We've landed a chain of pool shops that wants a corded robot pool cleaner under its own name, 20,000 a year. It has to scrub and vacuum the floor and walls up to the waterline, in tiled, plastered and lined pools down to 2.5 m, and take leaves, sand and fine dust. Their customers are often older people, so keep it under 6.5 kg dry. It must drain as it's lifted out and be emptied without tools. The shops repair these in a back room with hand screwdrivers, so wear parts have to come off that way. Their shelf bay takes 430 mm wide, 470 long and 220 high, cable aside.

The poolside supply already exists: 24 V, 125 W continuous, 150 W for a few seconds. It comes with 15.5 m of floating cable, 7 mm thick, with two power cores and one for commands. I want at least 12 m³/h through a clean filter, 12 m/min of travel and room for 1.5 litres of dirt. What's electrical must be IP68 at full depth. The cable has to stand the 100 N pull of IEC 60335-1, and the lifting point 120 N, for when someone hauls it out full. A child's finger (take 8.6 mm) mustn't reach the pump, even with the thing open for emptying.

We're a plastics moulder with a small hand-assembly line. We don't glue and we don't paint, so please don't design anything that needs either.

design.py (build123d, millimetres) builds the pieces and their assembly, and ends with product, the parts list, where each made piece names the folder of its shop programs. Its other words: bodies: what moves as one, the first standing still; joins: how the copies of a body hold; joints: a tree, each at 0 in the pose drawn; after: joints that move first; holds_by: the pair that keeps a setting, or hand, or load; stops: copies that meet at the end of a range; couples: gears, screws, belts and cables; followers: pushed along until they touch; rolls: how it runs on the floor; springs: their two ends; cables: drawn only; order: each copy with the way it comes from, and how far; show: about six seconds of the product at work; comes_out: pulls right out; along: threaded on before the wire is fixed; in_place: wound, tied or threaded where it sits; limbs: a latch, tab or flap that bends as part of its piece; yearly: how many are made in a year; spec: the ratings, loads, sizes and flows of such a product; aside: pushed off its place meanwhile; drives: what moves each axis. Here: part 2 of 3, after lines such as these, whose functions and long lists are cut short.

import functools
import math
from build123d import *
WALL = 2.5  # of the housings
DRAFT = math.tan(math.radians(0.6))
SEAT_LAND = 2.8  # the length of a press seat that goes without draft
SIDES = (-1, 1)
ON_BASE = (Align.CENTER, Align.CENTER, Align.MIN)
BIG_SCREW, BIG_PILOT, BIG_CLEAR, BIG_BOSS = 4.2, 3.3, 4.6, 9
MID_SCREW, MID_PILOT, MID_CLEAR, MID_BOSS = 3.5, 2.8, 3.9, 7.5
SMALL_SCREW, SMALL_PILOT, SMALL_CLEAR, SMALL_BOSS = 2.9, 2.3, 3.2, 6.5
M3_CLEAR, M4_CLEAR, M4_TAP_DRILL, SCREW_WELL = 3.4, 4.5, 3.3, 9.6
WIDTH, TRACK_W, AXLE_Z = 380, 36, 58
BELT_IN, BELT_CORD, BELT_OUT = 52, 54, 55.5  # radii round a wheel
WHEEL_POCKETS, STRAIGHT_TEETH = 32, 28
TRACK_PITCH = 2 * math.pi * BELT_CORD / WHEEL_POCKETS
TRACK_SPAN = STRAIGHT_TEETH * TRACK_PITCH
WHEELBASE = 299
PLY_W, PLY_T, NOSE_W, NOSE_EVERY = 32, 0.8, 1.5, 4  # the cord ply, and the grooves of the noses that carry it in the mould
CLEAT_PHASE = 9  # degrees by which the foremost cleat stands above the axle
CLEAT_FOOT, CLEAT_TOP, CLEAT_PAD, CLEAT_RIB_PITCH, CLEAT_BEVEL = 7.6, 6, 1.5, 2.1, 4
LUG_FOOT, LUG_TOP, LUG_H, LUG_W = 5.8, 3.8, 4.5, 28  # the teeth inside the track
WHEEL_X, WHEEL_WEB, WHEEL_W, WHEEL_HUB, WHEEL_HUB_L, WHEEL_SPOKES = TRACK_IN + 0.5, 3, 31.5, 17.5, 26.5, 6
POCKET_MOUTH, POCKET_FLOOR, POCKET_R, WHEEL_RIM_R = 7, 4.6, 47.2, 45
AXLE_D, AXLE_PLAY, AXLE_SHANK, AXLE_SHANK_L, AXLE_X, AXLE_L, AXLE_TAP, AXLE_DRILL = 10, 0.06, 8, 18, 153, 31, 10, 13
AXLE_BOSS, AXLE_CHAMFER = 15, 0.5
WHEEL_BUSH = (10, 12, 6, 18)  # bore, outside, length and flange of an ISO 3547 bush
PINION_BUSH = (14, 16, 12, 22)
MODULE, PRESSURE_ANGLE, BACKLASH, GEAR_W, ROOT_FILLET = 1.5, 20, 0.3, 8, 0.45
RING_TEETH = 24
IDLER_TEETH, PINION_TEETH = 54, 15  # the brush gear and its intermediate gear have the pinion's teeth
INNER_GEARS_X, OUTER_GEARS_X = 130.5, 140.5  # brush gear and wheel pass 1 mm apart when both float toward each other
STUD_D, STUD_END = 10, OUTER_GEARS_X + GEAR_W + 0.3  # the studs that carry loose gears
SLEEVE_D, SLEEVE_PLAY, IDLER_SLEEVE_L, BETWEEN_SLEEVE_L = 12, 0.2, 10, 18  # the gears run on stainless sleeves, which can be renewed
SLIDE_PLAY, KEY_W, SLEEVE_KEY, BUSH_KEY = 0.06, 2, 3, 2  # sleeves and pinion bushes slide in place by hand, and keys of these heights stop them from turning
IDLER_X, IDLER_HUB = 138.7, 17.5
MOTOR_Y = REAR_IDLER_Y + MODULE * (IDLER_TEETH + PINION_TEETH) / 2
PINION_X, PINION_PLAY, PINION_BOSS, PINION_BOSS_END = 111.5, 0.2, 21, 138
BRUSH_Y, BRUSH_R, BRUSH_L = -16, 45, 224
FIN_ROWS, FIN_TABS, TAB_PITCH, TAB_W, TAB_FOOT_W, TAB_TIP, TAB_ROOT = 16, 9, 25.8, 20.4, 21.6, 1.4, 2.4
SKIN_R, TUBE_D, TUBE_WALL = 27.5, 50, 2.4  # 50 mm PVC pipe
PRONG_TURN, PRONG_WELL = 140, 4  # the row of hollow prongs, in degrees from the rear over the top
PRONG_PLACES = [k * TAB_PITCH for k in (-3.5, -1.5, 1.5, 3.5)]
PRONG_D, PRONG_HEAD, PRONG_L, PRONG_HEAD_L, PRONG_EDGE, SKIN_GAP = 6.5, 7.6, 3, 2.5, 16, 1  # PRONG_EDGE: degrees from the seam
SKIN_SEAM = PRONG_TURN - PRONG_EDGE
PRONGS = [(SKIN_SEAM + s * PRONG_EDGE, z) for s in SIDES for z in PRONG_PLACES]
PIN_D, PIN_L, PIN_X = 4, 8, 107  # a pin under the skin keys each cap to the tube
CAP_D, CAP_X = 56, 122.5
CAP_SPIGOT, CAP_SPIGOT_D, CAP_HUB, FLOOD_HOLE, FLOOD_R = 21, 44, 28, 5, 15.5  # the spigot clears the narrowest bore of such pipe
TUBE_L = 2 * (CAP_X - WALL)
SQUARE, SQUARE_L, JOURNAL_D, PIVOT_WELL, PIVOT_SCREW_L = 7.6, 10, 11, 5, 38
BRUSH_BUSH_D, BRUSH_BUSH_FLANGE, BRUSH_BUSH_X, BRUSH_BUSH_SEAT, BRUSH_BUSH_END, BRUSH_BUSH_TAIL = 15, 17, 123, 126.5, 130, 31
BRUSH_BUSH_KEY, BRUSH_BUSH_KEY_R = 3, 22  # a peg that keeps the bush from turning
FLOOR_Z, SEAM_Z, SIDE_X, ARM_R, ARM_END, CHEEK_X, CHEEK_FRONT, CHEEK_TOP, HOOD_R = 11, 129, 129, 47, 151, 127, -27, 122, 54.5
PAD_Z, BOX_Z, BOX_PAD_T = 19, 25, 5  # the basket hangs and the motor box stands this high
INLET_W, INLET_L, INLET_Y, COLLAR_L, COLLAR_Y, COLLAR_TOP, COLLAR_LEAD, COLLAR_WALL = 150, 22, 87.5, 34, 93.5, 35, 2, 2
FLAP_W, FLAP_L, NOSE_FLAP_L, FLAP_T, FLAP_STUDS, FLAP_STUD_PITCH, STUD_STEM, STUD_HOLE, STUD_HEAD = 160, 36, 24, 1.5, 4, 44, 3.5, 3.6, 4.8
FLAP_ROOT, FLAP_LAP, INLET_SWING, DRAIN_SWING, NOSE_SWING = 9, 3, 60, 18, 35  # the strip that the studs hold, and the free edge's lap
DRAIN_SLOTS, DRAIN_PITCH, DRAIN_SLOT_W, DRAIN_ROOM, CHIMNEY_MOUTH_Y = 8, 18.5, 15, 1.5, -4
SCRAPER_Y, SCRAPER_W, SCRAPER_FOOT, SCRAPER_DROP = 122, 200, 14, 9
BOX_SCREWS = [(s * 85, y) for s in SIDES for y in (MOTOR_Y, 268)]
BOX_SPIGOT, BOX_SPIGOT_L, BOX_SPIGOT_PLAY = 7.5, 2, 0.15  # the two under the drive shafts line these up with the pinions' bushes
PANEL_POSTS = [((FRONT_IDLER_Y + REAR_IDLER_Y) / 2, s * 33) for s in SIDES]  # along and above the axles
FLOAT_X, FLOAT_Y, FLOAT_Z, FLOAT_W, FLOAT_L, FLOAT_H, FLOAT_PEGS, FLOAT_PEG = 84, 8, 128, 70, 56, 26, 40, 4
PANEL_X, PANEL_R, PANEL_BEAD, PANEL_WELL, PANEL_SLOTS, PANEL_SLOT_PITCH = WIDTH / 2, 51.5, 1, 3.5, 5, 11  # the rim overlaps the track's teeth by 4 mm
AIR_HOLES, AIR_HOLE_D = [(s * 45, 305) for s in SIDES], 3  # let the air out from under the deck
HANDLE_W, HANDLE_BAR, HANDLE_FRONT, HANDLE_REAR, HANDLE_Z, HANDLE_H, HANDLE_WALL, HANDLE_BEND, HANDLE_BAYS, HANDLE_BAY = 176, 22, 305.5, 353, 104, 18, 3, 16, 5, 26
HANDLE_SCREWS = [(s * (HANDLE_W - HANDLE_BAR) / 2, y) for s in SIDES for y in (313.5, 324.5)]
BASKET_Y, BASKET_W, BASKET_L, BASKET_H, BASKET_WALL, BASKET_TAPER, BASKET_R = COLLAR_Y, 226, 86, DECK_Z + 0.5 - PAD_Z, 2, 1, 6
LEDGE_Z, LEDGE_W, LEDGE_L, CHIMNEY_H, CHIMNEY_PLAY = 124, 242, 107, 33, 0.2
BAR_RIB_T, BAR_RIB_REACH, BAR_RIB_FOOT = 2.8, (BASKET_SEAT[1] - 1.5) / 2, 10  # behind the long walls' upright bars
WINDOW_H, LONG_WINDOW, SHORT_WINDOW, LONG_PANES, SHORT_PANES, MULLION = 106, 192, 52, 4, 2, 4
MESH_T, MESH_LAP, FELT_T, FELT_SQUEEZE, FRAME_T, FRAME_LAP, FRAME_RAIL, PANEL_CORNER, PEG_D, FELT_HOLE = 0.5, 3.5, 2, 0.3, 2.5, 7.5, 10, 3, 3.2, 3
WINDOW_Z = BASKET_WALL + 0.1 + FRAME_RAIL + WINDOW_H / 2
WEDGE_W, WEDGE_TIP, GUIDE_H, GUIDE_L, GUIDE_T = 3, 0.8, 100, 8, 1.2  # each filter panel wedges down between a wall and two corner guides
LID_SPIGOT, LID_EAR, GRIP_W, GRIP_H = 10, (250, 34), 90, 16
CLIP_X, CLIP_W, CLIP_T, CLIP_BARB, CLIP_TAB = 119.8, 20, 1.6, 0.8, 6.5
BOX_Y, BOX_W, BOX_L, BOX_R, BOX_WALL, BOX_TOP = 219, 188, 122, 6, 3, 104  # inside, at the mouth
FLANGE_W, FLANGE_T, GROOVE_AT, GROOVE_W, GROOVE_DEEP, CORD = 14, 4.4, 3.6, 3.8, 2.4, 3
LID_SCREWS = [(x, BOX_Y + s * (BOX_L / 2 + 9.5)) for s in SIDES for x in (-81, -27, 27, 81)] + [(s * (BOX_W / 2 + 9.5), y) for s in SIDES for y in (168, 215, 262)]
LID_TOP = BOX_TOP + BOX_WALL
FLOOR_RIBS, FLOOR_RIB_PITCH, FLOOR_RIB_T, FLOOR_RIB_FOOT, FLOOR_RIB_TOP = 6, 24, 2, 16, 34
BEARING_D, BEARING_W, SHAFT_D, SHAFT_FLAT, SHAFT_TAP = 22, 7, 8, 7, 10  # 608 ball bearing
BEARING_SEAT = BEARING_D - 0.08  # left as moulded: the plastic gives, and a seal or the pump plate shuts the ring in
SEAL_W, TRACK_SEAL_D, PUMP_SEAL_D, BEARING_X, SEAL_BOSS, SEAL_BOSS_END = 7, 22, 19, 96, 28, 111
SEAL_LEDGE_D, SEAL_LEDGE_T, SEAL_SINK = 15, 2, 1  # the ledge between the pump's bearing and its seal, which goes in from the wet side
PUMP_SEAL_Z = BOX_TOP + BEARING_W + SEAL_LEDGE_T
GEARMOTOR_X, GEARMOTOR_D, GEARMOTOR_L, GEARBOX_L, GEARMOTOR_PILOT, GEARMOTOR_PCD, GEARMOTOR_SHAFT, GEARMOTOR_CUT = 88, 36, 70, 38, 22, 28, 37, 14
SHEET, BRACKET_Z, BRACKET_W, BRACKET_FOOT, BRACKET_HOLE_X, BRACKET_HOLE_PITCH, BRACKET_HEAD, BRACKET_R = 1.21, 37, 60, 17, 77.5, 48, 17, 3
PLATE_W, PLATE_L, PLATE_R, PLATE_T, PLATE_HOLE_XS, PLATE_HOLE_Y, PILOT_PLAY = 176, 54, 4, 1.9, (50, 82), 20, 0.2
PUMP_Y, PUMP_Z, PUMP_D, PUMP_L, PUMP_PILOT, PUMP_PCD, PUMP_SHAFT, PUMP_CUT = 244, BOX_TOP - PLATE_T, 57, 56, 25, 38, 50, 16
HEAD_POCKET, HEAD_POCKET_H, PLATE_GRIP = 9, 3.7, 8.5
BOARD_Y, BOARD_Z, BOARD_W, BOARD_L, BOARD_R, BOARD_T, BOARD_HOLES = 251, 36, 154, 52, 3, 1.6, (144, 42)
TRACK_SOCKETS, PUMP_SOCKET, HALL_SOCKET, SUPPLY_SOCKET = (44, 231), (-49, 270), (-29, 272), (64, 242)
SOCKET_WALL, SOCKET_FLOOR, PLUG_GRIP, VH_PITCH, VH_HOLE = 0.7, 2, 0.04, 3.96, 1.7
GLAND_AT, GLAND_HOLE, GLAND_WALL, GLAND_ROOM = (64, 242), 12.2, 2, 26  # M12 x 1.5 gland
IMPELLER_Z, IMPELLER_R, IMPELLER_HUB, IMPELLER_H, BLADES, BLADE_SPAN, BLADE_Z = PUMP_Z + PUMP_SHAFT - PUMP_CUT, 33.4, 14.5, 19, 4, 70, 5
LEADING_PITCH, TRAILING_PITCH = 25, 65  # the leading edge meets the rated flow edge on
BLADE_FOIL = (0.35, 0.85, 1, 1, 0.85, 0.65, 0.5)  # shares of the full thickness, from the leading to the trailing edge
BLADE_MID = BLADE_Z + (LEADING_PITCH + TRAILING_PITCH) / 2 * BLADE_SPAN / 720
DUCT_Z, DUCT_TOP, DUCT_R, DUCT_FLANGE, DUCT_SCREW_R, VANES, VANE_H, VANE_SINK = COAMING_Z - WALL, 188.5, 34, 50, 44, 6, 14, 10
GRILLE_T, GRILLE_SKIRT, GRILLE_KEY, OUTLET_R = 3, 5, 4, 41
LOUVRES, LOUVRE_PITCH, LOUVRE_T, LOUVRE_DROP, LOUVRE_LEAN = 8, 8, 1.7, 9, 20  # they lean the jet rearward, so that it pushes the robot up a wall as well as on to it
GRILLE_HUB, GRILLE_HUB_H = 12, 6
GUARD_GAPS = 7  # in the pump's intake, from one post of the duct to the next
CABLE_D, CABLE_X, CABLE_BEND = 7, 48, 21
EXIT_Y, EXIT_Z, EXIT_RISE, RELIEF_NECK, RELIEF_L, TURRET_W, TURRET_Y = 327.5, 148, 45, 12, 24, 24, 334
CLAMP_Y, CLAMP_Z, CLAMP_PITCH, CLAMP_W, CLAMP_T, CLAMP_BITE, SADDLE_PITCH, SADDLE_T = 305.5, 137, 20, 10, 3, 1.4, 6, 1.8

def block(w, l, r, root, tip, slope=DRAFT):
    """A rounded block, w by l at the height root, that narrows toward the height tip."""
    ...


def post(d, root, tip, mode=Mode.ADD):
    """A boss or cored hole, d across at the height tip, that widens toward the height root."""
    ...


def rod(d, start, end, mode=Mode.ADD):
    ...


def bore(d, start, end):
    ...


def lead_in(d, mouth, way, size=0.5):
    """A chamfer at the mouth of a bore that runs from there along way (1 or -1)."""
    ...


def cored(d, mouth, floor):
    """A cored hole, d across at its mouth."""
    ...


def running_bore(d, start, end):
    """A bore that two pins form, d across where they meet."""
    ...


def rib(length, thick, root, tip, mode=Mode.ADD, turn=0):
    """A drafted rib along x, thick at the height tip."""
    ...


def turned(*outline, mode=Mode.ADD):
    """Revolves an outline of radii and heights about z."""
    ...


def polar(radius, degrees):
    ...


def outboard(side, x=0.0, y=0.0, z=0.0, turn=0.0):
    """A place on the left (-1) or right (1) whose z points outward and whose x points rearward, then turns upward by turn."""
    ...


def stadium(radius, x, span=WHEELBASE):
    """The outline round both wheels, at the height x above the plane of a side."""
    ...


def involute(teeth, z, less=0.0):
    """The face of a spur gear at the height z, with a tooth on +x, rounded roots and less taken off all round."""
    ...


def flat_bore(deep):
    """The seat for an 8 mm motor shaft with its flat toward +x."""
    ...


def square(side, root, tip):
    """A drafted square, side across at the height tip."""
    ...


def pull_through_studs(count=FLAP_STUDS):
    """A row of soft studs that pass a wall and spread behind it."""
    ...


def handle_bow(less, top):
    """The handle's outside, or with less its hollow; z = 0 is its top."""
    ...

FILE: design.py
def make_handle():
    rear = HANDLE_REAR - HANDLE_BAR / 2
    with BuildPart() as hollow:
        add(handle_bow(HANDLE_WALL, -HANDLE_WALL))
        with Locations((0, rear)):
            with GridLocations(HANDLE_BAY, 1, HANDLE_BAYS - 1, 1):
                rib(HANDLE_BAR, 1.5, 0, 2 - HANDLE_H, Mode.SUBTRACT, 90)
    with BuildPart() as handle:
        add(handle_bow(0, 0))
        add(hollow.part, mode=Mode.SUBTRACT)
        with Locations(*HANDLE_SCREWS):
            bore(BIG_CLEAR, -HANDLE_H, 0)
        with Locations((0, rear)), GridLocations(HANDLE_BAY, 1, HANDLE_BAYS, 1):  # no bay keeps its air
            bore(AIR_HOLE_D, -HANDLE_H, 0)
    return handle.part


def make_float():
    with BuildPart() as foam:
        add(block(FLOAT_W, FLOAT_L, 5, FLOAT_H, 0, 2.5 * DRAFT))
        fillet(foam.faces().sort_by(Axis.Z)[0].edges(), 3)
        with GridLocations(FLOAT_PEGS, 1, 2, 1):
            post(FLOAT_PEG - 0.6, FLOAT_H, FLOAT_H - 11, Mode.SUBTRACT)
    return foam.part


def one_way_flap(length):
    """Held along one edge; z = 0 is the face that shuts."""
    with BuildPart() as flap:
        with BuildSketch():
            RectangleRounded(FLAP_W, length, 3)
        extrude(amount=-FLAP_T)
        with Locations((0, (length - FLAP_ROOT) / 2)):
            pull_through_studs()
    return flap.part


def make_flap():
    return one_way_flap(FLAP_L)


def make_nose_flap():
    return one_way_flap(NOSE_FLAP_L)


def make_scraper():
    with BuildPart() as scraper:
        with BuildSketch():
            RectangleRounded(SCRAPER_W, SCRAPER_FOOT, 1)
        extrude(amount=-2)
        with Locations((0, 2 - SCRAPER_FOOT / 2)):
            rib(SCRAPER_W - 3, 1.5, -2, -SCRAPER_DROP)
        pull_through_studs()
    return scraper.part


# ---------------------------------------------------------------- running gear


def on_track(run, radius):
    """The place at run along the track's cord, counted upward from its foremost point; y points outward."""
    bend = math.pi * BELT_CORD
    run = (run + bend / 2) % (2 * (bend + TRACK_SPAN))
    if run < bend:
        centre, toward = 0, 270 - math.degrees(run / BELT_CORD)
    elif run < bend + TRACK_SPAN:
        centre, toward = run - bend, 90
    elif run < 2 * bend + TRACK_SPAN:
        centre, toward = TRACK_SPAN, 90 - math.degrees((run - bend - TRACK_SPAN) / BELT_CORD)
    else:
        centre, toward = 2 * (bend + TRACK_SPAN) - run, 270
    x, y = polar(radius, toward)
    return Location((centre + x, y), toward - 90)


def make_track_cord():
    """The ply on the track's pitch line, which sets its length and carries its pull."""
    with BuildPart() as ply:
        extrude(stadium(BELT_CORD + PLY_T / 2, -PLY_W / 2, TRACK_SPAN), PLY_W)
        extrude(stadium(BELT_CORD - PLY_T / 2, -PLY_W / 2, TRACK_SPAN), PLY_W, mode=Mode.SUBTRACT)
    return ply.part


def make_track():
    """An endless belt about the middle of its front bend, at its free length, with teeth inside and three-ribbed cleats outside."""
    runs = [math.radians(CLEAT_PHASE) * BELT_CORD + k * TRACK_PITCH for k in range(WHEEL_POCKETS + 2 * STRAIGHT_TEETH)]
    high, half = AXLE_Z - BELT_OUT, TRACK_W / 2
    ribs = [(k * CLEAT_RIB_PITCH + x, y) for k in (1, 0, -1) for x, y in ((0.8, CLEAT_PAD), (0.55, high), (-0.55, high), (-0.8, CLEAT_PAD))]
    with BuildPart() as cleat:
        with BuildSketch():
            Polygon((-CLEAT_FOOT / 2, -0.5), (CLEAT_FOOT / 2, -0.5), (CLEAT_FOOT / 2, 0), (CLEAT_TOP / 2 + 0.3, CLEAT_PAD), *ribs, (-CLEAT_TOP / 2 - 0.3, CLEAT_PAD), (-CLEAT_FOOT / 2, 0), align=None)
        extrude(amount=half - 0.3, both=True)
        with BuildSketch(Plane.YZ):
            Polygon((-1, -half), (0.3, -half), (high, CLEAT_BEVEL - half), (high, half - CLEAT_BEVEL), (0.3, half), (-1, half), align=None)
        extrude(amount=CLEAT_FOOT, both=True, mode=Mode.INTERSECT)
    with BuildSketch() as noses:
        with Locations(*[on_track(run + TRACK_PITCH / 2, BELT_CORD) for run in runs[::NOSE_EVERY]]):
            Rectangle(NOSE_W, 2 * (BELT_CORD - BELT_IN), align=(Align.CENTER, Align.MAX))
        add(stadium(BELT_CORD - PLY_T / 2, 0, TRACK_SPAN), mode=Mode.INTERSECT)
    with BuildPart() as track:
        extrude(stadium(BELT_OUT, -half, TRACK_SPAN), TRACK_W)  # cured in its running shape instead of round
        extrude(stadium(BELT_IN, -half, TRACK_SPAN), TRACK_W, mode=Mode.SUBTRACT)
        extrude(noses.sketch, half, both=True, mode=Mode.SUBTRACT)
        add(make_track_cord(), mode=Mode.SUBTRACT)
        with Locations(*[on_track(run, BELT_OUT) for run in runs[::2]]):
            add(cleat.part)
        with BuildSketch():
            with Locations(*[on_track(run, BELT_IN) for run in runs]):
                Polygon((-LUG_TOP / 2, -LUG_H), (LUG_TOP / 2, -LUG_H), (LUG_FOOT / 2, 0.2), (-LUG_FOOT / 2, 0.2), align=None)
        extrude(amount=LUG_W / 2, both=True)
    return track.part


def sprocket(z, less):
    """The wheel's outline, with a pocket for a track tooth on +x."""
    with BuildSketch(Plane.XY.offset(z)) as outline:
        Circle(BELT_IN - less)
        with PolarLocations(POCKET_R - less, WHEEL_POCKETS):
            deep = BELT_IN - POCKET_R
            Polygon((0, -POCKET_FLOOR / 2 - less), (deep, -POCKET_MOUTH / 2 - less), (deep + 1, 0), (deep, POCKET_MOUTH / 2 + less), (0, POCKET_FLOOR / 2 + less), align=None, mode=Mode.SUBTRACT)
    return outline.sketch


def make_rear_wheel():
    """z = 0 is the inboard face of the flange that guides the track."""
    bush_d, bush_l = WHEEL_BUSH[1:3]
    with BuildPart() as wheel:
        loft([sprocket(WHEEL_WEB, 0), sprocket(WHEEL_W, DRAFT * (WHEEL_W - WHEEL_WEB))], ruled=True)
        rod(2 * BELT_IN, 0, WHEEL_WEB)
        turned((0, WHEEL_WEB), (WHEEL_RIM_R - 0.4, WHEEL_WEB), (WHEEL_RIM_R + 0.1, WHEEL_W), (0, WHEEL_W), mode=Mode.SUBTRACT)
        turned((0, WHEEL_WEB), (WHEEL_HUB / 2 + 0.2, WHEEL_WEB), (WHEEL_HUB / 2 - 0.25, WHEEL_HUB_L), (0, WHEEL_HUB_L))
        with PolarLocations((WHEEL_RIM_R + bush_d / 2) / 2 + 0.5, WHEEL_SPOKES):
            rib(WHEEL_RIM_R - bush_d / 2 - 0.5, 1.6, WHEEL_WEB, WHEEL_HUB_L - 6)
        with PolarLocations(32, WHEEL_SPOKES, 180 / WHEEL_SPOKES):
            bore(21, 0, WHEEL_WEB)
        running_bore(bush_d - 0.8, 0, WHEEL_HUB_L)
        for mouth, way in ((0, 1), (WHEEL_HUB_L, -1)):
            bore(bush_d, mouth, mouth + way * (bush_l - 0.8))
            lead_in(bush_d, mouth, way)
    return wheel.part


def make_front_wheel():
    """The rear wheel with a gear ring on its inboard face."""
    tall = WHEEL_X - OUTER_GEARS_X
    with BuildPart() as ring:
        loft([involute(RING_TEETH, 0), involute(RING_TEETH, -tall, DRAFT * tall)], ruled=True)
        post(MODULE * (RING_TEETH - 2.5) - 5.5, -tall, 0, Mode.SUBTRACT)
    with BuildPart() as wheel:
        add([make_rear_wheel(), ring.part])
    return wheel.part


def make_axle():
    """z = 0 is the shoulder; the knurled shank below it is pressed into the chassis."""
    r, shank, c = (AXLE_D - AXLE_PLAY) / 2, AXLE_SHANK / 2, AXLE_CHAMFER
    with BuildPart() as axle:
        turned((0, -AXLE_SHANK_L), (shank - c, -AXLE_SHANK_L), (shank, c - AXLE_SHANK_L), (shank, 0), (r, 0), (r, AXLE_L - c), (r - c, AXLE_L), (0, AXLE_L))
        bore(4, AXLE_L - AXLE_TAP, AXLE_L)  # M4
        turned((0, AXLE_L - AXLE_DRILL - 1), (M4_TAP_DRILL / 2, AXLE_L - AXLE_DRILL), (M4_TAP_DRILL / 2, AXLE_L), (0, AXLE_L), mode=Mode.SUBTRACT)
    return axle.part


def make_idler_gear():
    top, rim = OUTER_GEARS_X + GEAR_W - IDLER_X, MODULE * (IDLER_TEETH / 2 - 1.25) - 2.8
    with BuildPart() as gear:
        extrude(involute(IDLER_TEETH, top - GEAR_W), GEAR_W, dir=(0, 0, 1))
        bore(2 * rim, top - GEAR_W, top)
        rod(2 * rim, top - (GEAR_W + WALL) / 2, top - (GEAR_W - WALL) / 2)
        post(IDLER_HUB, top - GEAR_W / 2, 0)
        rod(IDLER_HUB, top - GEAR_W / 2, top)
        with PolarLocations(23, 6):
            bore(15, 0, top)
        running_bore(SLEEVE_D + SLEEVE_PLAY, 0, top)
        lead_in(SLEEVE_D + SLEEVE_PLAY, 0, 1)
    return gear.part


def make_pinion():
    """Its hub reaches in through the chassis to the gearmotor's shaft, and gives the teeth's load to the bush right beside them."""
    seat, teeth = GEARMOTOR_X + GEARMOTOR_SHAFT - PINION_X, OUTER_GEARS_X - PINION_X
    with BuildPart() as pinion:
        loft([involute(PINION_TEETH, teeth, DRAFT * GEAR_W), involute(PINION_TEETH, teeth + GEAR_W)], ruled=True)
        post(PINION_BUSH[0] - PINION_PLAY - 2 * DRAFT * teeth, teeth, 0)
        flat_bore(seat)
        bore(M4_CLEAR, seat, teeth)
        post(8.4, teeth + GEAR_W, seat + 3, Mode.SUBTRACT)
        post(11.5, teeth + GEAR_W, teeth + 2.5, Mode.SUBTRACT)
    return pinion.part


def make_intermediate_gear():
    tall = OUTER_GEARS_X + GEAR_W - INNER_GEARS_X
    with BuildPart() as gear:
        loft([involute(PINION_TEETH, 0), involute(PINION_TEETH, tall, DRAFT * tall)], ruled=True)
        running_bore(SLEEVE_D + SLEEVE_PLAY, 0, tall)
        lead_in(SLEEVE_D + SLEEVE_PLAY, 0, 1)
    return gear.part


def make_side_cover():
    """Fits either side: z = 0 is its outer face, over the front axle."""
    axle_end, post_end = AXLE_X + AXLE_L - PANEL_X, ARM_END + 1.5 - PANEL_X
    with BuildPart() as panel:
        extrude(stadium(PANEL_R, -WALL), WALL)
        chamfer(panel.faces().sort_by(Axis.Z)[-1].edges(), 1)
        extrude(stadium(PANEL_R, -WALL), -PANEL_BEAD)  # guides the track's teeth
        extrude(stadium(PANEL_R - WALL, -WALL), -PANEL_BEAD, mode=Mode.SUBTRACT)
        with Locations(*[(WHEELBASE / 2, s * (PANEL_R - 6)) for s in SIDES]):
            rib(WHEELBASE - 2 * BELT_IN, 1.4, -WALL, -10)
        with Locations(*[(y, 0) for y in (BELT_IN + 4, WHEELBASE - BELT_IN - 4)]):
            rib(2 * (PANEL_R - 6), 1.4, -WALL, -10, turn=90)
        with Locations((0, 0), (WHEELBASE, 0)):
            post(AXLE_BOSS, -WALL, axle_end - 1.5)
            bore(AXLE_D + 0.1, axle_end - 1.5, axle_end)
            post(SCREW_WELL, 0, -PANEL_WELL, Mode.SUBTRACT)
            bore(M4_CLEAR, axle_end, 0)
        with Locations(*PANEL_POSTS):
            post(SCREW_WELL + 4, -WALL, post_end - 1.5)
            bore(BIG_BOSS + 0.4, post_end - 1.5, post_end)
            post(SCREW_WELL, 0, post_end + WALL, Mode.SUBTRACT)
            bore(BIG_CLEAR, post_end, 0)
        with BuildSketch():  # flushing slots
            with Locations((WHEELBASE * 0.6, 0)):
                with GridLocations(PANEL_SLOT_PITCH, 1, PANEL_SLOTS, 1):
                    SlotOverall(50, 4, rotation=90)
        extrude(amount=-WALL, mode=Mode.SUBTRACT)
    return panel.part


# ---------------------------------------------------------------- brush


def on_tube(turn, z):
    """On the face of the brush's tube, with z pointing outward and y along the tube."""
    return Plane(origin=(*polar(TUBE_D / 2, turn), z), x_dir=(*polar(1, turn + 90), 0), z_dir=(*polar(1, turn), 0)).location


def make_brush_skin():
    """A mat that is wrapped about z, with a row of whole tabs on +x. Four prongs along each edge snap into the tube: it unhooks in the robot, without tools."""
    thick = SKIN_R - TUBE_D / 2
    tabs = [(row * 360 / FIN_ROWS, (k - (FIN_TABS + row % 2 - 1) / 2) * TAB_PITCH) for row in range(FIN_ROWS) for k in range(FIN_TABS + row % 2)]
    with BuildPart() as prong:
        turned((0, 1), (PRONG_D / 2, 1), (PRONG_D / 2, -PRONG_L), (PRONG_HEAD / 2, -PRONG_L), (PRONG_D / 2 - 0.7, -PRONG_L - PRONG_HEAD_L), (0, -PRONG_L - PRONG_HEAD_L))
    with BuildPart() as skin:
        rod(2 * SKIN_R, -BRUSH_L / 2, BRUSH_L / 2)  # moulded in its wrapped shape instead of flat
        bore(TUBE_D, -BRUSH_L / 2, BRUSH_L / 2)
        with Locations(on_tube(SKIN_SEAM, 0)):
            Box(SKIN_GAP, BRUSH_L, SKIN_R, mode=Mode.SUBTRACT)
        with Locations(*[on_tube(turn, z) * Location((0, 0, thick - 0.5), (90, 0, 0)) for turn, z in tabs]):
            Wedge(TAB_ROOT, BRUSH_R - SKIN_R + 0.5, TAB_FOOT_W, (TAB_ROOT - TAB_TIP) / 2, (TAB_FOOT_W - TAB_W) / 2, (TAB_ROOT + TAB_TIP) / 2, (TAB_FOOT_W + TAB_W) / 2, align=(Align.CENTER, Align.MIN, Align.CENTER))
        Box(3 * BRUSH_R, 3 * BRUSH_R, BRUSH_L, mode=Mode.INTERSECT)
        with Locations(*[on_tube(turn, z) for turn, z in PRONGS]):
            add(prong.part)
        with Locations(*[on_tube(PRONG_TURN, z) for z in PRONG_PLACES]):
            cored(PRONG_WELL, thick + 0.1, -PRONG_L)
    return skin.part


def make_brush_tube():
    with BuildPart() as tube:
        rod(TUBE_D, -TUBE_L / 2, TUBE_L / 2)
        bore(TUBE_D - 2 * TUBE_WALL, -TUBE_L / 2, TUBE_L / 2)
        with Locations(*[on_tube(turn, z) for turn, z in PRONGS]):
            bore(PRONG_D, -2 * TUBE_WALL, 0)
        with Locations(*[on_tube(0, s * PIN_X) for s in SIDES]):
            bore(PIN_D, -2 * TUBE_WALL, 0)
    return tube.part


def make_brush_cap():
    """z = 0 is its outer face. The skirt centres it on the pipe's outside, which is held to size; the slot on +x takes the pin that drives the tube."""
    spigot, grip, skirt = CAP_SPIGOT_D / 2, TUBE_D / 2 - 0.04, CAP_X - BRUSH_L / 2 - 0.2
    with BuildPart() as cap:
        rod(CAP_D, 0, WALL)
        fillet(cap.edges().sort_by(Axis.Z)[0], 2)
        turned((grip, WALL), (CAP_D / 2, WALL), (CAP_D / 2 - 0.1, skirt - 1.2), (SKIN_R - 0.3, skirt - 1.2), (SKIN_R - 0.3, skirt), (grip + 0.8, skirt), (grip + 0.3, skirt - 0.8), (grip, WALL + SEAT_LAND))
        turned((spigot - WALL, WALL), (spigot, WALL), (spigot - 0.2, CAP_SPIGOT - 1), (spigot - 0.8, CAP_SPIGOT), (spigot - WALL + 0.25, CAP_SPIGOT))
        post(SQUARE + 6, WALL, SQUARE_L + 0.5 + WALL)
        post(MID_BOSS, WALL, CAP_HUB)
        with PolarLocations(spigot / 2 + 2, 4):
            rib(spigot - 7, 1.4, WALL, skirt)
        add(square(SQUARE + 0.1, 0, SQUARE_L + 0.5), mode=Mode.SUBTRACT)
        cored(MID_PILOT, SQUARE_L + 0.5, CAP_HUB)
        with PolarLocations(FLOOD_R, 4, 45):  # the tube floods and drains
            bore(FLOOD_HOLE, 0, WALL)
        with BuildSketch(Plane.YZ.offset(spigot - 2 * WALL)):
            with Locations((0, CAP_SPIGOT)):
                SlotCenterToCenter(2 * (CAP_SPIGOT - CAP_X + PIN_X) + 0.6, PIN_D + 0.2, rotation=90)
        extrude(amount=2 * WALL, mode=Mode.SUBTRACT)
    return cap.part


def brush_stub(head):
    """Journal and square of a brush end, under a head; z = 0 is the shoulder that meets the cap."""
    under = INNER_GEARS_X - CAP_X
    with BuildPart() as stub:
        add([head, square(SQUARE, 0, -SQUARE_L)])
        post(JOURNAL_D, under, 0)
        chamfer(stub.faces().sort_by(Axis.Z)[0].edges(), 0.5)
        post(MID_CLEAR - 0.2, -SQUARE_L, under + GEAR_W, Mode.SUBTRACT)
        post(12, under + GEAR_W, under + GEAR_W - PIVOT_WELL, Mode.SUBTRACT)
    return stub.part


def make_brush_gear():
    with BuildPart() as teeth:
        extrude(involute(PINION_TEETH, INNER_GEARS_X - CAP_X).rotate(Axis.Z, BRUSH_GEAR_TURN - BRUSH_TURN), GEAR_W, dir=(0, 0, 1))
    return brush_stub(teeth.part)


def make_brush_pivot():
    with BuildPart() as collar:
        post(BRUSH_BUSH_FLANGE, INNER_GEARS_X + GEAR_W - CAP_X, INNER_GEARS_X - CAP_X)
    return brush_stub(collar.part)


def make_brush_bush():
    """z = 0 is the flange's seat on the cheek; the tail on -x carries the peg that keys it."""
    thick, end = BRUSH_BUSH_SEAT - BRUSH_BUSH_X, BRUSH_BUSH_END - BRUSH_BUSH_SEAT
    with BuildPart() as bush:
        post(BRUSH_BUSH_FLANGE, 0, -thick)
        with BuildSketch():
            with Locations((-BRUSH_BUSH_TAIL / 2, 0)):
                RectangleRounded(BRUSH_BUSH_TAIL, 15, 2)
        extrude(amount=-SEAT_LAND)
        with Locations((8 - BRUSH_BUSH_TAIL, 0)):
            add(block(14, 13, 1.5, -SEAT_LAND, -thick, 0.6))
        turned((0, 0), (BRUSH_BUSH_D / 2 + 0.04, 0), (BRUSH_BUSH_D / 2 + 0.04, SEAT_LAND), (BRUSH_BUSH_D / 2 - 0.4, end), (0, end))
        with Locations((-BRUSH_BUSH_KEY_R, 0)):
            post(BRUSH_BUSH_KEY, 0, WALL)
        post(JOURNAL_D + 0.3, end, -thick, Mode.SUBTRACT)
        lead_in(JOURNAL_D + 0.3, end, -1, 0.5)
    return bush.part


# ---------------------------------------------------------------- filter basket


def basket_wall(quarter):
    """The middle of a wall's outer face, with z pointing out: 0 is the front wall, 1 the right one, and so on."""
    out = (BASKET_W if quarter % 2 else BASKET_L) / 2 + WINDOW_Z * math.tan(math.radians(BASKET_TAPER))
    return Rotation(0, 0, 90 * quarter) * Location((0, -out, WINDOW_Z), (90 + BASKET_TAPER, 0, 0))


def panes(width, count, rows):
    """The openings of a window that bars divide."""
    w, h = (width + MULLION) / count, (WINDOW_H + MULLION) / rows
    with BuildSketch() as openings:
        with GridLocations(w, h, count, rows):
            RectangleRounded(w - MULLION, h - MULLION, 2)
    return openings.sketch


def frame_pegs(width):
    count = 3 if width == LONG_WINDOW else 2
    return [((k / (count - 1) - 0.5) * (width - 10), s * (WINDOW_H + FRAME_RAIL) / 2) for k in range(count) for s in SIDES]

def corner_guide():
    """Stands in the basket's corner on +x, +y: a lip in front of each wall, and a web that ties them to the corner."""
    flare, grown = math.tan(math.radians(BASKET_TAPER)), DRAFT * GUIDE_H
    inset = FELT_T - FELT_SQUEEZE + FRAME_T + WEDGE_TIP + grown + GUIDE_T / 2 + BASKET_WALL * (1 - flare)
    x, y = BASKET_W / 2 - inset, BASKET_L / 2 - inset
    with BuildPart() as guide:
        for (dx, dy), turn in (((-1, 0), 0), ((0, -1), 90)):
            with Locations((x + dx * (GUIDE_L - GUIDE_T) / 2, y + dy * (GUIDE_L - GUIDE_T) / 2)):
                rib(GUIDE_L, GUIDE_T, BASKET_WALL, BASKET_WALL + GUIDE_H, turn=turn)
        with Locations((x + inset, y + inset)):
            rib(2 * math.sqrt(2) * inset, GUIDE_T, BASKET_WALL, BASKET_WALL + GUIDE_H, turn=45)
    return guide.part


def bar_rib():
    """Stiffens an upright bar of the wall on +y against a full filter, from the floor to the ledge; its sloping foot leads it through the deck's seat."""
    root, half = (BASKET_L - BASKET_WALL) / 2, BAR_RIB_T / 2
    wide = half + DRAFT * (BAR_RIB_REACH - root)
    with BuildPart() as stiffener:
        with BuildSketch():
            Polygon((-wide, root), (wide, root), (half, BAR_RIB_REACH), (-half, BAR_RIB_REACH), align=None)
        extrude(amount=LEDGE_Z)
        split(bisect_by=Plane(origin=(0, root, 0), z_dir=(0, -BAR_RIB_FOOT, BAR_RIB_REACH - root)), keep=Keep.TOP)
    return stiffener.part


def make_basket():
    """z = 0 is its underside. The chimney stands over the chassis's inlet and carries the flap; the windows' bars back the felts."""
    flare, neck = math.tan(math.radians(BASKET_TAPER)), LEDGE_Z + WALL
    more = 2 * (COLLAR_WALL + CHIMNEY_PLAY + DRAFT * (COLLAR_TOP - COLLAR_LEAD - PAD_Z))
    inside_w, inside_l, catch = INLET_W + more, COLLAR_L + more, BASKET_H + BASKET_WALL + 0.1
    guides = corner_guide() + mirror(corner_guide(), Plane.YZ)
    with BuildPart() as room:
        add(block(BASKET_W + 2 * BASKET_WALL * (flare - 1), BASKET_L + 2 * BASKET_WALL * (flare - 1), BASKET_R - BASKET_WALL, BASKET_WALL, BASKET_H, -flare))
        with PolarLocations(0, 2):
            add(guides, mode=Mode.SUBTRACT)
    with BuildPart() as basket:
        add(block(BASKET_W, BASKET_L, BASKET_R, 0, LEDGE_Z, -flare))
        add(block(LEDGE_W, LEDGE_L, BASKET_R, LEDGE_Z, neck, 0))
        add(block(BASKET_W + 2 * flare * BASKET_H + 0.2, BASKET_L + 2 * flare * BASKET_H + 0.2, BASKET_R + flare * BASKET_H, neck, BASKET_H))
        with PolarLocations(0, 2), GridLocations((LONG_WINDOW + MULLION) / LONG_PANES, 1, LONG_PANES - 1, 1):
            add(bar_rib())
        add(room.part, mode=Mode.SUBTRACT)
        add(block(inside_w + 2 * BASKET_WALL, inside_l + 2 * BASKET_WALL, 3 + BASKET_WALL, BASKET_WALL, CHIMNEY_H))
        add(block(inside_w, inside_l, 3.3, 0, CHIMNEY_H - WALL), mode=Mode.SUBTRACT)
        with BuildSketch(Plane.XY.offset(CHIMNEY_H)):
            with Locations((0, CHIMNEY_MOUTH_Y)):
                RectangleRounded(INLET_W - 2, INLET_L - 1, 2)
            with Locations((0, (FLAP_L - FLAP_ROOT) / 2)):
                with GridLocations(FLAP_STUD_PITCH, 1, FLAP_STUDS, 1):
                    Circle(STUD_HOLE / 2)
        extrude(amount=-WALL, mode=Mode.SUBTRACT)
        for quarter, (width, count) in enumerate(2 * ((LONG_WINDOW, LONG_PANES), (SHORT_WINDOW, SHORT_PANES))):
            with BuildSketch(Plane(basket_wall(quarter))):
                add(panes(width, count, 2))
            extrude(amount=BASKET_WALL + 1, both=True, mode=Mode.SUBTRACT)
        with BuildSketch(Plane.XZ):  # clips: thumbs press their tabs inward, and the lid lifts off
            inner, top = CLIP_X - CLIP_T, catch + CLIP_TAB
            Polygon((inner - 0.1, neck), (CLIP_X + 0.1, neck), (CLIP_X, catch), (CLIP_X + CLIP_BARB + 0.1, catch), (CLIP_X + CLIP_BARB + 0.1, catch + 0.6), (CLIP_X - 0.1, catch + 3), (CLIP_X - 0.2, top), (inner + 0.15, top), align=None)
            mirror(about=Plane.YZ)
        extrude(amount=CLIP_W / 2, both=True)
    return basket.part


def make_basket_lid():
    """z = 0 lies on the basket's rim. The spigot keeps the filter panels down, and the basket's clips snap through the ears."""
    grow = 2 * BASKET_H * math.tan(math.radians(BASKET_TAPER))
    spigot, slot = grow - 2 * BASKET_WALL - 0.5, CLIP_T + CLIP_BARB + 1
    with BuildPart() as lid:
        add(block(BASKET_W + spigot, BASKET_L + spigot, BASKET_R + 0.5, 0, -LID_SPIGOT, 2 * DRAFT))
        add(block(BASKET_W + spigot - 4.4, BASKET_L + spigot - 4.4, BASKET_R - 1.7, 0, -LID_SPIGOT, -DRAFT), mode=Mode.SUBTRACT)
        with BuildSketch():
            RectangleRounded(BASKET_W + grow + 2, BASKET_L + grow + 2, BASKET_R + 3)
            RectangleRounded(*LID_EAR, 4)
            with Locations(*[(s * (CLIP_X + 0.1 - slot / 2), 0) for s in SIDES]):
                Rectangle(slot, CLIP_W + 1, mode=Mode.SUBTRACT)
        extrude(amount=BASKET_WALL)
        rib(GRIP_W, 1.8, BASKET_WALL, BASKET_WALL + GRIP_H)  # the shut cover holds the basket down by this grip
        with Locations(*[(s * GRIP_W / 2, 0) for s in SIDES]):
            rib(2 * GRIP_H, 1.5, BASKET_WALL, BASKET_WALL + GRIP_H, turn=90)
    return lid.part


def mesh_size(window):
    return window + 2 * MESH_LAP, WINDOW_H + 2 * MESH_LAP


def frame_size(window):
    return window + 2 * FRAME_LAP, WINDOW_H + 2 * FRAME_RAIL


def coarse_mesh(width):
    with BuildPart() as mesh:
        with BuildSketch():
            RectangleRounded(*mesh_size(width), PANEL_CORNER)
        extrude(amount=MESH_T)
    return mesh.part


def fine_felt(width):
    with BuildPart() as felt:
        with BuildSketch():
            RectangleRounded(*frame_size(width), PANEL_CORNER)
            with Locations(*frame_pegs(width)):
                Circle(FELT_HOLE / 2, mode=Mode.SUBTRACT)
        extrude(amount=FELT_T)
    return felt.part


def filter_frame(width, count):
    """Slides down inside a wall of the basket. The felt hangs loose on its pegs below z = 0, and comes off for rinsing or renewal;
    the mesh is welded flat on its other face, between the wedges that press the felt on the wall."""
    (wide, tall), slope = frame_size(width), math.tan(math.radians(BASKET_TAPER)) + DRAFT
    wedge = lambda y: (y, FRAME_T + WEDGE_TIP + slope * (y + tall / 2))
    foot, head = PANEL_CORNER - tall / 2, GUIDE_H - tall / 2
    with BuildPart() as ramp:
        with BuildSketch(Plane.YZ):
            Polygon((foot, FRAME_T), (head + 3, FRAME_T), wedge(head), wedge(foot + 2), align=None)
        extrude(amount=WEDGE_W, both=True)
        rib(tall, WEDGE_W - 0.2, FRAME_T, FRAME_T + 2 * WEDGE_W, Mode.INTERSECT, 90)
    with BuildPart() as frame:
        with BuildSketch():
            RectangleRounded(wide, tall, PANEL_CORNER)
            add(panes(width, count, 2), mode=Mode.SUBTRACT)
        extrude(amount=FRAME_T)
        with GridLocations(wide - WEDGE_W - 0.6, 1, 2, 1):
            add(ramp.part)
        with Locations((0, tall / 2 - 2)):  # a finger pulls the panel up by this
            rib(SHORT_WINDOW / 2, 1.8, FRAME_T, FRAME_T + 5)
        with Locations(*frame_pegs(width)):
            rod(PEG_D, FELT_SQUEEZE + 0.2 - FELT_T, 0)
        chamfer(frame.edges().group_by(Axis.Z)[0], 0.3)
    return frame.part


def make_long_mesh():
    return coarse_mesh(LONG_WINDOW)


def make_short_mesh():
    return coarse_mesh(SHORT_WINDOW)


def make_long_felt():
    return fine_felt(LONG_WINDOW)


def make_short_felt():
    return fine_felt(SHORT_WINDOW)


def make_long_filter_frame():
    return filter_frame(LONG_WINDOW, LONG_PANES)


def make_short_filter_frame():
    return filter_frame(SHORT_WINDOW, SHORT_PANES)


# ---------------------------------------------------------------- motor unit and pump

BRACKET_SCREWS = [(s * BRACKET_HOLE_X, MOTOR_Y + k * BRACKET_HOLE_PITCH / 2) for s in SIDES for k in SIDES]
BOARD_SCREWS = [(s * BOARD_HOLES[0] / 2, BOARD_Y + k * BOARD_HOLES[1] / 2) for s in SIDES for k in SIDES]
PLATE_SCREWS = [(s * x, k * PLATE_HOLE_Y) for s in SIDES for x in PLATE_HOLE_XS for k in SIDES]
DUCT_SCREWS = [polar(DUCT_SCREW_R, 45 + 90 * k) for k in range(4)]
GUARD_TURNS = [45 + 90 * k / GUARD_GAPS for k in range(4 * GUARD_GAPS) if k % GUARD_GAPS]
GEARMOTOR_SCREWS = [polar(GEARMOTOR_PCD / 2, 45 + 90 * k) for k in range(4)]
PUMP_SCREWS = [polar(PUMP_PCD / 2, 45 + 90 * k) for k in range(4)]


def box_block(out, root, tip, slope=DRAFT):
    """The motor box's mouth, grown by out, from the height root to the height tip."""
    return Location((0, BOX_Y, 0)) * block(BOX_W + 2 * out, BOX_L + 2 * out, BOX_R + out, root, tip, slope)


def make_motor_box():
    floor, under = BOX_Z + BOX_WALL, BOX_TOP - FLANGE_T
    with BuildPart() as room:
        add(box_block(0, BOX_TOP, floor))
        for places, d, top in ((BRACKET_SCREWS, MID_BOSS, BRACKET_Z), (BOARD_SCREWS, SMALL_BOSS, BOARD_Z), (BOX_SCREWS, BIG_BOSS, BRACKET_Z - 0.4)):
            with Locations(*places):
                post(d, floor, top, Mode.SUBTRACT)
        with Locations((0, BOARD_Y - BOARD_L / 2 - 2.5)):  # bears the water's push on the floor
            rib(BOX_W, 1.8, floor, BOARD_Z - 0.5, Mode.SUBTRACT)
        with Locations((0, BOX_Y)), GridLocations(FLOOR_RIB_PITCH, 1, FLOOR_RIBS, 1):  # the middle two pinch the desiccant
            rib(BOX_L, FLOOR_RIB_T, floor, FLOOR_RIB_TOP, Mode.SUBTRACT, 90)
        with Locations(*[(s * (BRACKET_HOLE_X + BOX_W / 2) / 2, y) for s in SIDES for _, y in BRACKET_SCREWS[:2]]):  # tie the brackets' posts to the walls that hold the bearings
            rib(BOX_W / 2 - BRACKET_HOLE_X, FLOOR_RIB_T, floor, BRACKET_Z - 0.5, Mode.SUBTRACT)
    with BuildPart() as spigot:
        turned((0, 0), (BOX_SPIGOT / 2, 0), (BOX_SPIGOT / 2, 0.6 - BOX_SPIGOT_L), (BOX_SPIGOT / 2 - 0.6, -BOX_SPIGOT_L), (0, -BOX_SPIGOT_L))
        bore(BIG_PILOT, -BOX_SPIGOT_L, 0)
    with BuildPart() as box:
        add([box_block(BOX_WALL, BOX_TOP, BOX_Z), box_block(FLANGE_W, BOX_TOP, under)])
        with Locations((0, BOX_Y)), GridLocations(FLOOR_RIB_PITCH, 1, FLOOR_RIBS, 1):
            rib(BOX_L + BOX_WALL, FLOOR_RIB_T, BOX_Z, FLOOR_RIB_FOOT, turn=90)
        with Locations(*[(x, y, BOX_Z) for x, y in BOX_SCREWS[::2]]):
            add(spigot.part)
        with Locations((0, BOX_Y)):  # the stub of the sprue
            post(5, BOX_Z, FLOOR_RIB_FOOT)
        with Locations(*LID_SCREWS):
            post(MID_BOSS, under, BOX_TOP - 13.5)
        for x, y in LID_SCREWS:  # a rib under each screw stiffens the wall
            on_end = abs(x) > BOX_W / 2
            with Locations((x - math.copysign(5, x), y) if on_end else (x, y - math.copysign(5, y - BOX_Y))):
                rib(6, 1.2, under, BOX_Z + 14, turn=0 if on_end else 90)
        with Locations(*[outboard(s, 0, MOTOR_Y, AXLE_Z) for s in SIDES]):
            post(SEAL_BOSS, BOX_W / 2, SEAL_BOSS_END)
            bore(BEARING_SEAT, BEARING_X, SEAL_BOSS_END)
            bore(BEARING_D - 4, BOX_W / 2 - 2, BEARING_X)
            lead_in(BEARING_SEAT, SEAL_BOSS_END, -1, 0.8)
        add(room.part, mode=Mode.SUBTRACT)
        with BuildSketch(Plane.XY.offset(BOX_TOP)):
            with Locations((0, BOX_Y)):
                for out, mode in ((GROOVE_AT + GROOVE_W / 2, Mode.ADD), (GROOVE_AT - GROOVE_W / 2, Mode.SUBTRACT)):
                    RectangleRounded(BOX_W + 2 * out, BOX_L + 2 * out, BOX_R + out, mode=mode)
        extrude(amount=-GROOVE_DEEP, mode=Mode.SUBTRACT)
        for places, d, mouth, end in ((LID_SCREWS, MID_PILOT, BOX_TOP, BOX_TOP - 11), (BRACKET_SCREWS, MID_PILOT, BRACKET_Z, floor), (BOARD_SCREWS, SMALL_PILOT, BOARD_Z, floor - 0.7), (BOX_SCREWS, BIG_PILOT, BOX_Z, BRACKET_Z - 2.4)):
            with Locations(*places):
                cored(d, mouth, end)
    return box.part


def make_box_seal():
    with BuildPart() as seal:
        with BuildSketch(mode=Mode.PRIVATE) as groove:
            RectangleRounded(BOX_W + 2 * GROOVE_AT, BOX_L + 2 * GROOVE_AT, BOX_R + GROOVE_AT)
        path = groove.sketch.wire()
        with BuildSketch(Plane(origin=path @ 0, x_dir=(0, 0, 1), z_dir=path % 0)):
            Circle(CORD / 2)
        sweep(path=path)
    return seal.part


def make_box_lid():
    seal_mouth, beam_y = PUMP_SEAL_Z + SEAL_W + SEAL_SINK, PUMP_Y - PLATE_L / 2 - 8
    front = BOX_Y - BOX_L / 2 + 1.5
    with BuildPart() as lid:
        add(box_block(-0.3, BOX_TOP, BOX_TOP - 4))
        add(box_block(-2.3, BOX_TOP, BOX_TOP - 4, -DRAFT), mode=Mode.SUBTRACT)
        add(box_block(FLANGE_W, BOX_TOP, LID_TOP, 0))
        with Locations((0, beam_y), (0, (beam_y + front) / 2)):  # ribs against the water's push
            rib(BOX_W - 3, 1.6, BOX_TOP, BOX_TOP - 10)
        with Locations((0, (beam_y + front) / 2)):
            with GridLocations(BOX_W / 4, 1, 3, 1):
                rib(beam_y - front, 1.6, BOX_TOP, BOX_TOP - 8, turn=90)
        with Locations(*[(x, PUMP_Y + y) for x, y in DUCT_SCREWS]):
            post(MID_BOSS, LID_TOP, DUCT_Z)
            cored(MID_PILOT, DUCT_Z, DUCT_Z - 12)
            cored(MID_PILOT + 0.4, BOX_TOP, DUCT_Z - 12 - WALL)
        with Locations((0, PUMP_Y)):
            with Locations(*[Location(polar(DUCT_SCREW_R, turn), turn) for turn in GUARD_TURNS]):  # keep fingers from the impeller
                rib(5, 1.5, LID_TOP, DUCT_Z - 0.5)
            for places, outside, inside, deep in ((PLATE_SCREWS, MID_BOSS, MID_PILOT, PLATE_GRIP), (PUMP_SCREWS, HEAD_POCKET + 2 * WALL, HEAD_POCKET, HEAD_POCKET_H)):
                with Locations(*places):  # blind from the dry side
                    post(outside, LID_TOP, BOX_TOP + deep + WALL)
                    cored(inside, BOX_TOP, BOX_TOP + deep)
            post(SEAL_BOSS, LID_TOP, PUMP_SEAL_Z)
            post(PUMP_SEAL_D + 6, LID_TOP, seal_mouth)
            bore(BEARING_SEAT, BOX_TOP, BOX_TOP + BEARING_W)
            bore(SEAL_LEDGE_D, BOX_TOP, PUMP_SEAL_Z)
            cored(PUMP_SEAL_D, seal_mouth, PUMP_SEAL_Z)
            lead_in(BEARING_SEAT, BOX_TOP, 1)
            lead_in(PUMP_SEAL_D - 0.1, seal_mouth, -1, 0.8)
        with Locations(*LID_SCREWS):
            bore(MID_CLEAR, BOX_TOP, LID_TOP)
        with Locations(GLAND_AT):
            bore(GLAND_HOLE, BOX_TOP, LID_TOP)
            bore(GLAND_ROOM, BOX_TOP, LID_TOP - GLAND_WALL)
    return lid.part


def make_motor_bracket():
    """z = 0 is the underside of its foot, x = 0 the face that the gearmotor bears on."""
    axis, foot_hole = AXLE_Z - BRACKET_Z, BRACKET_HOLE_X - GEARMOTOR_X
    with BuildPart() as bracket:
        with BuildSketch(Plane.XZ) as section:
            Polygon((-BRACKET_FOOT, 0), (SHEET, 0), (SHEET, axis + BRACKET_HEAD), (0, axis + BRACKET_HEAD), (0, SHEET), (-BRACKET_FOOT, SHEET), align=None)
            for corner, radius in (((SHEET, 0, 0), 2 * SHEET), ((0, SHEET, 0), SHEET)):
                fillet(section.vertices().sort_by_distance(corner)[0], radius)
        extrude(amount=BRACKET_W / 2, both=True)
        fillet([*bracket.edges().filter_by(Axis.X).group_by(Axis.Z)[-1], *bracket.edges().filter_by(Axis.Z).group_by(Axis.X)[0]], BRACKET_R)
        with Locations(*[(foot_hole, s * BRACKET_HOLE_PITCH / 2) for s in SIDES]):
            bore(MID_CLEAR, 0, SHEET)
        with BuildSketch(Plane(outboard(1, z=axis))):
            Circle((GEARMOTOR_PILOT + PILOT_PLAY) / 2)
            with Locations(*GEARMOTOR_SCREWS):
                Circle(M3_CLEAR / 2)
        extrude(amount=SHEET, mode=Mode.SUBTRACT)
    return bracket.part


def make_pump_plate():
    """Carries the pump motor, and lies flat under the lid, through which it gives the motor's heat to the water."""
    with BuildPart() as plate:
        with BuildSketch():
            RectangleRounded(PLATE_W, PLATE_L, PLATE_R)
            Circle((PUMP_PILOT + PILOT_PLAY) / 2, mode=Mode.SUBTRACT)
            with Locations(*PUMP_SCREWS):
                Circle(M4_CLEAR / 2, mode=Mode.SUBTRACT)
            with Locations(*PLATE_SCREWS):
                Circle(MID_CLEAR / 2, mode=Mode.SUBTRACT)
            with Locations((GLAND_AT[0], GLAND_AT[1] - PUMP_Y)):
                Circle(GLAND_ROOM / 2, mode=Mode.SUBTRACT)
        extrude(amount=PLATE_T)
    return plate.part


def make_control_board():
    with BuildPart() as board:
        with BuildSketch():
            RectangleRounded(BOARD_W, BOARD_L, BOARD_R)
            with GridLocations(*BOARD_HOLES, 2, 2):
                Circle(SMALL_CLEAR / 2, mode=Mode.SUBTRACT)
            for (x, y), poles in ((SUPPLY_SOCKET, 4), (PUMP_SOCKET, 3)):
                with Locations((x, y - BOARD_Y)), GridLocations(VH_PITCH, 1, poles, 1):
                    Circle(VH_HOLE / 2, mode=Mode.SUBTRACT)
        extrude(amount=BOARD_T)
    return board.part


def blade_sections(outline, shares=(1,) * len(BLADE_FOIL)):
    """An outline of radii and heights, carried along one blade's helix, whose pitch grows evenly; shares scale the heights."""
    sections = []
    for k, share in enumerate(shares):
        along = k / (len(shares) - 1)
        turn, rise = (1 - along) * BLADE_SPAN, (LEADING_PITCH + (TRAILING_PITCH - LEADING_PITCH) * along / 2) * along * BLADE_SPAN / 360
        with BuildSketch(Plane(origin=(0, 0, BLADE_Z + rise), x_dir=(*polar(1, turn), 0), z_dir=(*polar(1, turn - 90), 0))) as section:
            Polygon(*[(r, share * up) for r, up in outline], align=None)
        sections.append(section.sketch)
    return sections


def make_impeller():
    """A left-hand propeller: it lifts the water when it turns anticlockwise, seen from above, so that its drag tightens its screw."""
    r = IMPELLER_HUB / 2
    with BuildPart() as blade:
        loft(blade_sections([(r - 1, -1.3), (IMPELLER_R, -0.9), (IMPELLER_R, 0.9), (r - 1, 1.3)], BLADE_FOIL))
    with BuildPart() as impeller:
        turned((0, 0), (r - 0.3, 0), (r, BLADE_MID - 1), (r, BLADE_MID + 1), (r - 0.3, IMPELLER_H - 1), (r - 1.2, IMPELLER_H), (0, IMPELLER_H))
        with PolarLocations(0, BLADES):
            add(blade.part)
        flat_bore(PUMP_CUT)
        bore(M4_CLEAR, 0, IMPELLER_H)
    return impeller.part


def make_duct():
    """z = 0 is the underside of its flange; guide vanes take the swirl out of the jet and carry the grille."""
    tall, bell = DUCT_TOP - DUCT_Z, 4
    waist = tall - VANE_SINK
    wide = DUCT_R + DRAFT * waist
    with BuildPart() as duct:
        with BuildSketch(Plane.XZ) as section:
            Polygon((wide, 0), (DUCT_FLANGE, 0), (DUCT_FLANGE, WALL), (DUCT_R + WALL + DRAFT * tall, WALL), (DUCT_R + WALL, tall), (DUCT_R + DRAFT * VANE_SINK, tall), (DUCT_R, waist), align=None)
            fillet(section.vertices().sort_by_distance((wide, 0, 0))[0], bell)
        revolve(axis=Axis.Z)
        post(MID_BOSS + 1, waist, waist - VANE_H)
        post(MID_BOSS + 1, waist, tall)
        with PolarLocations((DUCT_R + 4) / 2, VANES):
            rib(DUCT_R - 2, 1.3, waist, waist - VANE_H)
        cored(MID_PILOT, tall, tall - 13)
        cored(MID_PILOT + 0.6, waist - VANE_H, tall - 13 - 2)
        with Locations((0, DUCT_R + WALL / 2, tall)):  # takes the grille's key
            Box(GRILLE_KEY + 0.3, 2 * WALL, 2 * WALL + 0.6, mode=Mode.SUBTRACT)
        with Locations(*DUCT_SCREWS):
            bore(MID_CLEAR, 0, WALL)
    return duct.part


def louvre(number, z, face):
    """The y and z of a louvre's front (-1) or rear (1) face at the height z."""
    return (number - (LOUVRES - 1) / 2) * LOUVRE_PITCH + face * LOUVRE_T / 2 + (z - GRILLE_T / 2) * math.tan(math.radians(LOUVRE_LEAN)), z


def make_grille():
    """z = 0 lies on the duct, into which its louvres reach."""
    skirt, hub = DUCT_R + WALL + 0.25, GRILLE_HUB / 2
    with BuildPart() as grille:
        with BuildSketch(Plane.YZ):
            for k in range(LOUVRES):
                Polygon(louvre(k, -LOUVRE_DROP, -1), louvre(k, -LOUVRE_DROP, 1), louvre(k, GRILLE_T, 1), louvre(k, GRILLE_T, -1), align=None)
        extrude(amount=skirt, both=True)
        turned((hub + 0.5, -LOUVRE_DROP), (DUCT_R - 0.8, -LOUVRE_DROP), (DUCT_R - 0.4, 0), (skirt, 0), (skirt, GRILLE_T), (0, GRILLE_T), (0, 0), (hub + 0.2, 0), mode=Mode.INTERSECT)
        turned((DUCT_R, 0), (skirt, 0), (skirt + 0.1, -GRILLE_SKIRT), (skirt + 2.3, -GRILLE_SKIRT), (skirt + 2.2, GRILLE_T - 1), (skirt + 1.2, GRILLE_T), (DUCT_R, GRILLE_T))
        with Locations((0, DUCT_R + WALL)):
            rib(GRILLE_KEY, 2 * WALL - 1, 0, -WALL)
        post(GRILLE_HUB, 0, GRILLE_HUB_H)
        post(7.4, GRILLE_HUB_H, GRILLE_T, Mode.SUBTRACT)
        bore(MID_CLEAR, 0, GRILLE_T)
    return grille.part


def make_bend_relief():
    """z = 0 bears on the band; the barb snaps in behind its wall."""
    neck, thick, thin = RELIEF_NECK / 2, 7, 5.5
    taper = lambda z: thick + (thin - thick) * z / RELIEF_L
    grooves = [(taper(z + dz) - deep, z + dz) for z in range(7, RELIEF_L - 4, 5) for dz, deep in ((0, 0), (0.4, 0.9), (1.8, 0.9), (2.2, 0))]
    with BuildPart() as relief:
        turned((CABLE_D / 2, -6), (neck - 1, -6), (neck + 0.7, -WALL - 0.6), (neck + 0.7, -WALL), (neck, -WALL), (neck, 0), (neck + 2.5, 0), (neck + 2.5, 2), (taper(4), 4), *grooves, (thin, RELIEF_L), (CABLE_D / 2, RELIEF_L))
    return relief.part


def make_cable_clamp():
    """Bridges the cable, which runs along y at z = 0; its tooth presses the jacket down between the two ribs of the saddle."""
    r = CABLE_D / 2
    with BuildPart() as clamp:
        with BuildSketch(Plane.XZ):
            Circle(r + CLAMP_T)
        extrude(amount=CLAMP_W, both=True)
        add(block(CLAMP_PITCH + CLAMP_W, CLAMP_W, 4, 0, 2 * CABLE_D), mode=Mode.INTERSECT)
        add(block(CLAMP_PITCH + CLAMP_W, CLAMP_W, 4, 0, CLAMP_T))
        with BuildSketch(Plane.XZ):
            Circle(r)
        extrude(amount=CLAMP_W, both=True, mode=Mode.SUBTRACT)
        rib(CABLE_D, 1.6, r + 0.5, r - CLAMP_BITE)
        with GridLocations(CLAMP_PITCH, 1, 2, 1):
            bore(BIG_CLEAR, 0, CLAMP_T)
    return clamp.part


# ---------------------------------------------------------------- bought parts


def pan_screw(d, length, head, high, point):
    with BuildPart() as screw:
        turned((0, -length), (d * (0.1 if point > 1 else 0.38), -length), (d / 2, point - length), (d / 2, 0), (head / 2, 0), (head / 2, 0.55 * high), (0.44 * head, 0.8 * high), (0.32 * head, high), (0, high))
        with Locations(Location((0, 0, high)), Location((0, 0, high), (0, 0, 90))):
            Box(0.5 * head, 0.12 * head, high, mode=Mode.SUBTRACT)
    return screw.part


def tapping_screw(d, length):
    return pan_screw(d, length, round(1.9 * d, 1), 0.83 * d, 0.8 * d)


def ring(inside, outside, length):
    with BuildPart() as part:
        rod(outside, 0, length)
        bore(inside, 0, length)
    return part.part


def dowel(d, length):
    with BuildPart() as pin:
        rod(d, 0, length)
        chamfer(pin.edges().filter_by(GeomType.CIRCLE), 0.4)
    return pin.part


def flanged_bush(inside, outside, length, flange):
    with BuildPart() as bush:
        turned((inside / 2, 1 - length), (outside / 2 - 0.45, 1 - length), (outside / 2, 1.8 - length), (outside / 2, 0), (flange / 2, 0), (flange / 2, 1), (inside / 2 + 0.3, 1), (inside / 2, 0.7))
    return bush.part


def make_pinion_bush():
    """Two notches in its flange take the lugs on the boss."""
    with BuildPart() as bush:
        add(flanged_bush(*PINION_BUSH))
        with PolarLocations(PINION_BUSH[3] / 2, 2, 90):
            Box(5, KEY_W + 0.3, 3, mode=Mode.SUBTRACT)
    return bush.part


def gear_sleeve(length):
    """z = 0 is the end whose slot takes the stud's key."""
    with BuildPart() as sleeve:
        add(ring(STUD_D, SLEEVE_D, length))
        Box(2 * SLEEVE_D, KEY_W + 0.2, 2 * SLEEVE_KEY + 0.4, mode=Mode.SUBTRACT)
    return sleeve.part


def shaft_seal(outside):
    """z = 0 is the dry side; the sprung lip faces the water."""
    r, room = SHAFT_D / 2, (outside - SHAFT_D) / 2
    case = [(0.93, 0), (1, 0.1), (1, 0.9), (0.93, 1), (0.76, 1), (0.72, 0.95), (0.72, 0.28)]
    lip = [(0.3, 0.28), (0.25, 0.42), (0.38, 0.6), (0.38, 0.85), (0.23, 0.95), (0, 0.72), (0.2, 0.32), (0, 0.16), (0, 0.1), (0.3, 0.08), (0.38, 0)]
    with BuildPart() as seal:
        turned(*[(r + a * room, b * SEAL_W) for a, b in case], *[(r + a * SEAL_W, b * SEAL_W) for a, b in lip])
    return seal.part


def motor_case(d, length, seams, pilot, pilot_h, screws, thread, deep):
    """z = 0 is the mounting face."""
    with BuildPart() as case:
        rod(d, -length, 0)
        chamfer(case.edges().filter_by(GeomType.CIRCLE), 0.8)
        for z in seams:
            turned((d / 2 - 0.4, -z), (d / 2, -z), (d / 2, -z - 0.6), (d / 2 - 0.4, -z - 0.6), mode=Mode.SUBTRACT)
        rod(pilot, 0, pilot_h)
        bore(SHAFT_D + 0.2, -BEARING_W, pilot_h)
        with Locations(*screws):
            bore(thread, -deep, 0)
    return case.part


def motor_shaft(length, cut):
    with BuildPart() as shaft:
        rod(SHAFT_D, -BEARING_W, length)
        chamfer(shaft.edges().sort_by(Axis.Z)[-1], 0.6)
        with Locations((SHAFT_FLAT, 0, length - cut)):
            Box(SHAFT_D, SHAFT_D, cut, align=ON_BASE, mode=Mode.SUBTRACT)
        bore(4, length - SHAFT_TAP, length)  # M4
    return shaft.part


def hexagon(across, start, end):
    with BuildSketch(Plane.XY.offset(start), mode=Mode.PRIVATE) as section:
        RegularPolygon(across / 2, 6, major_radius=False)
    extrude(section.sketch, end - start)
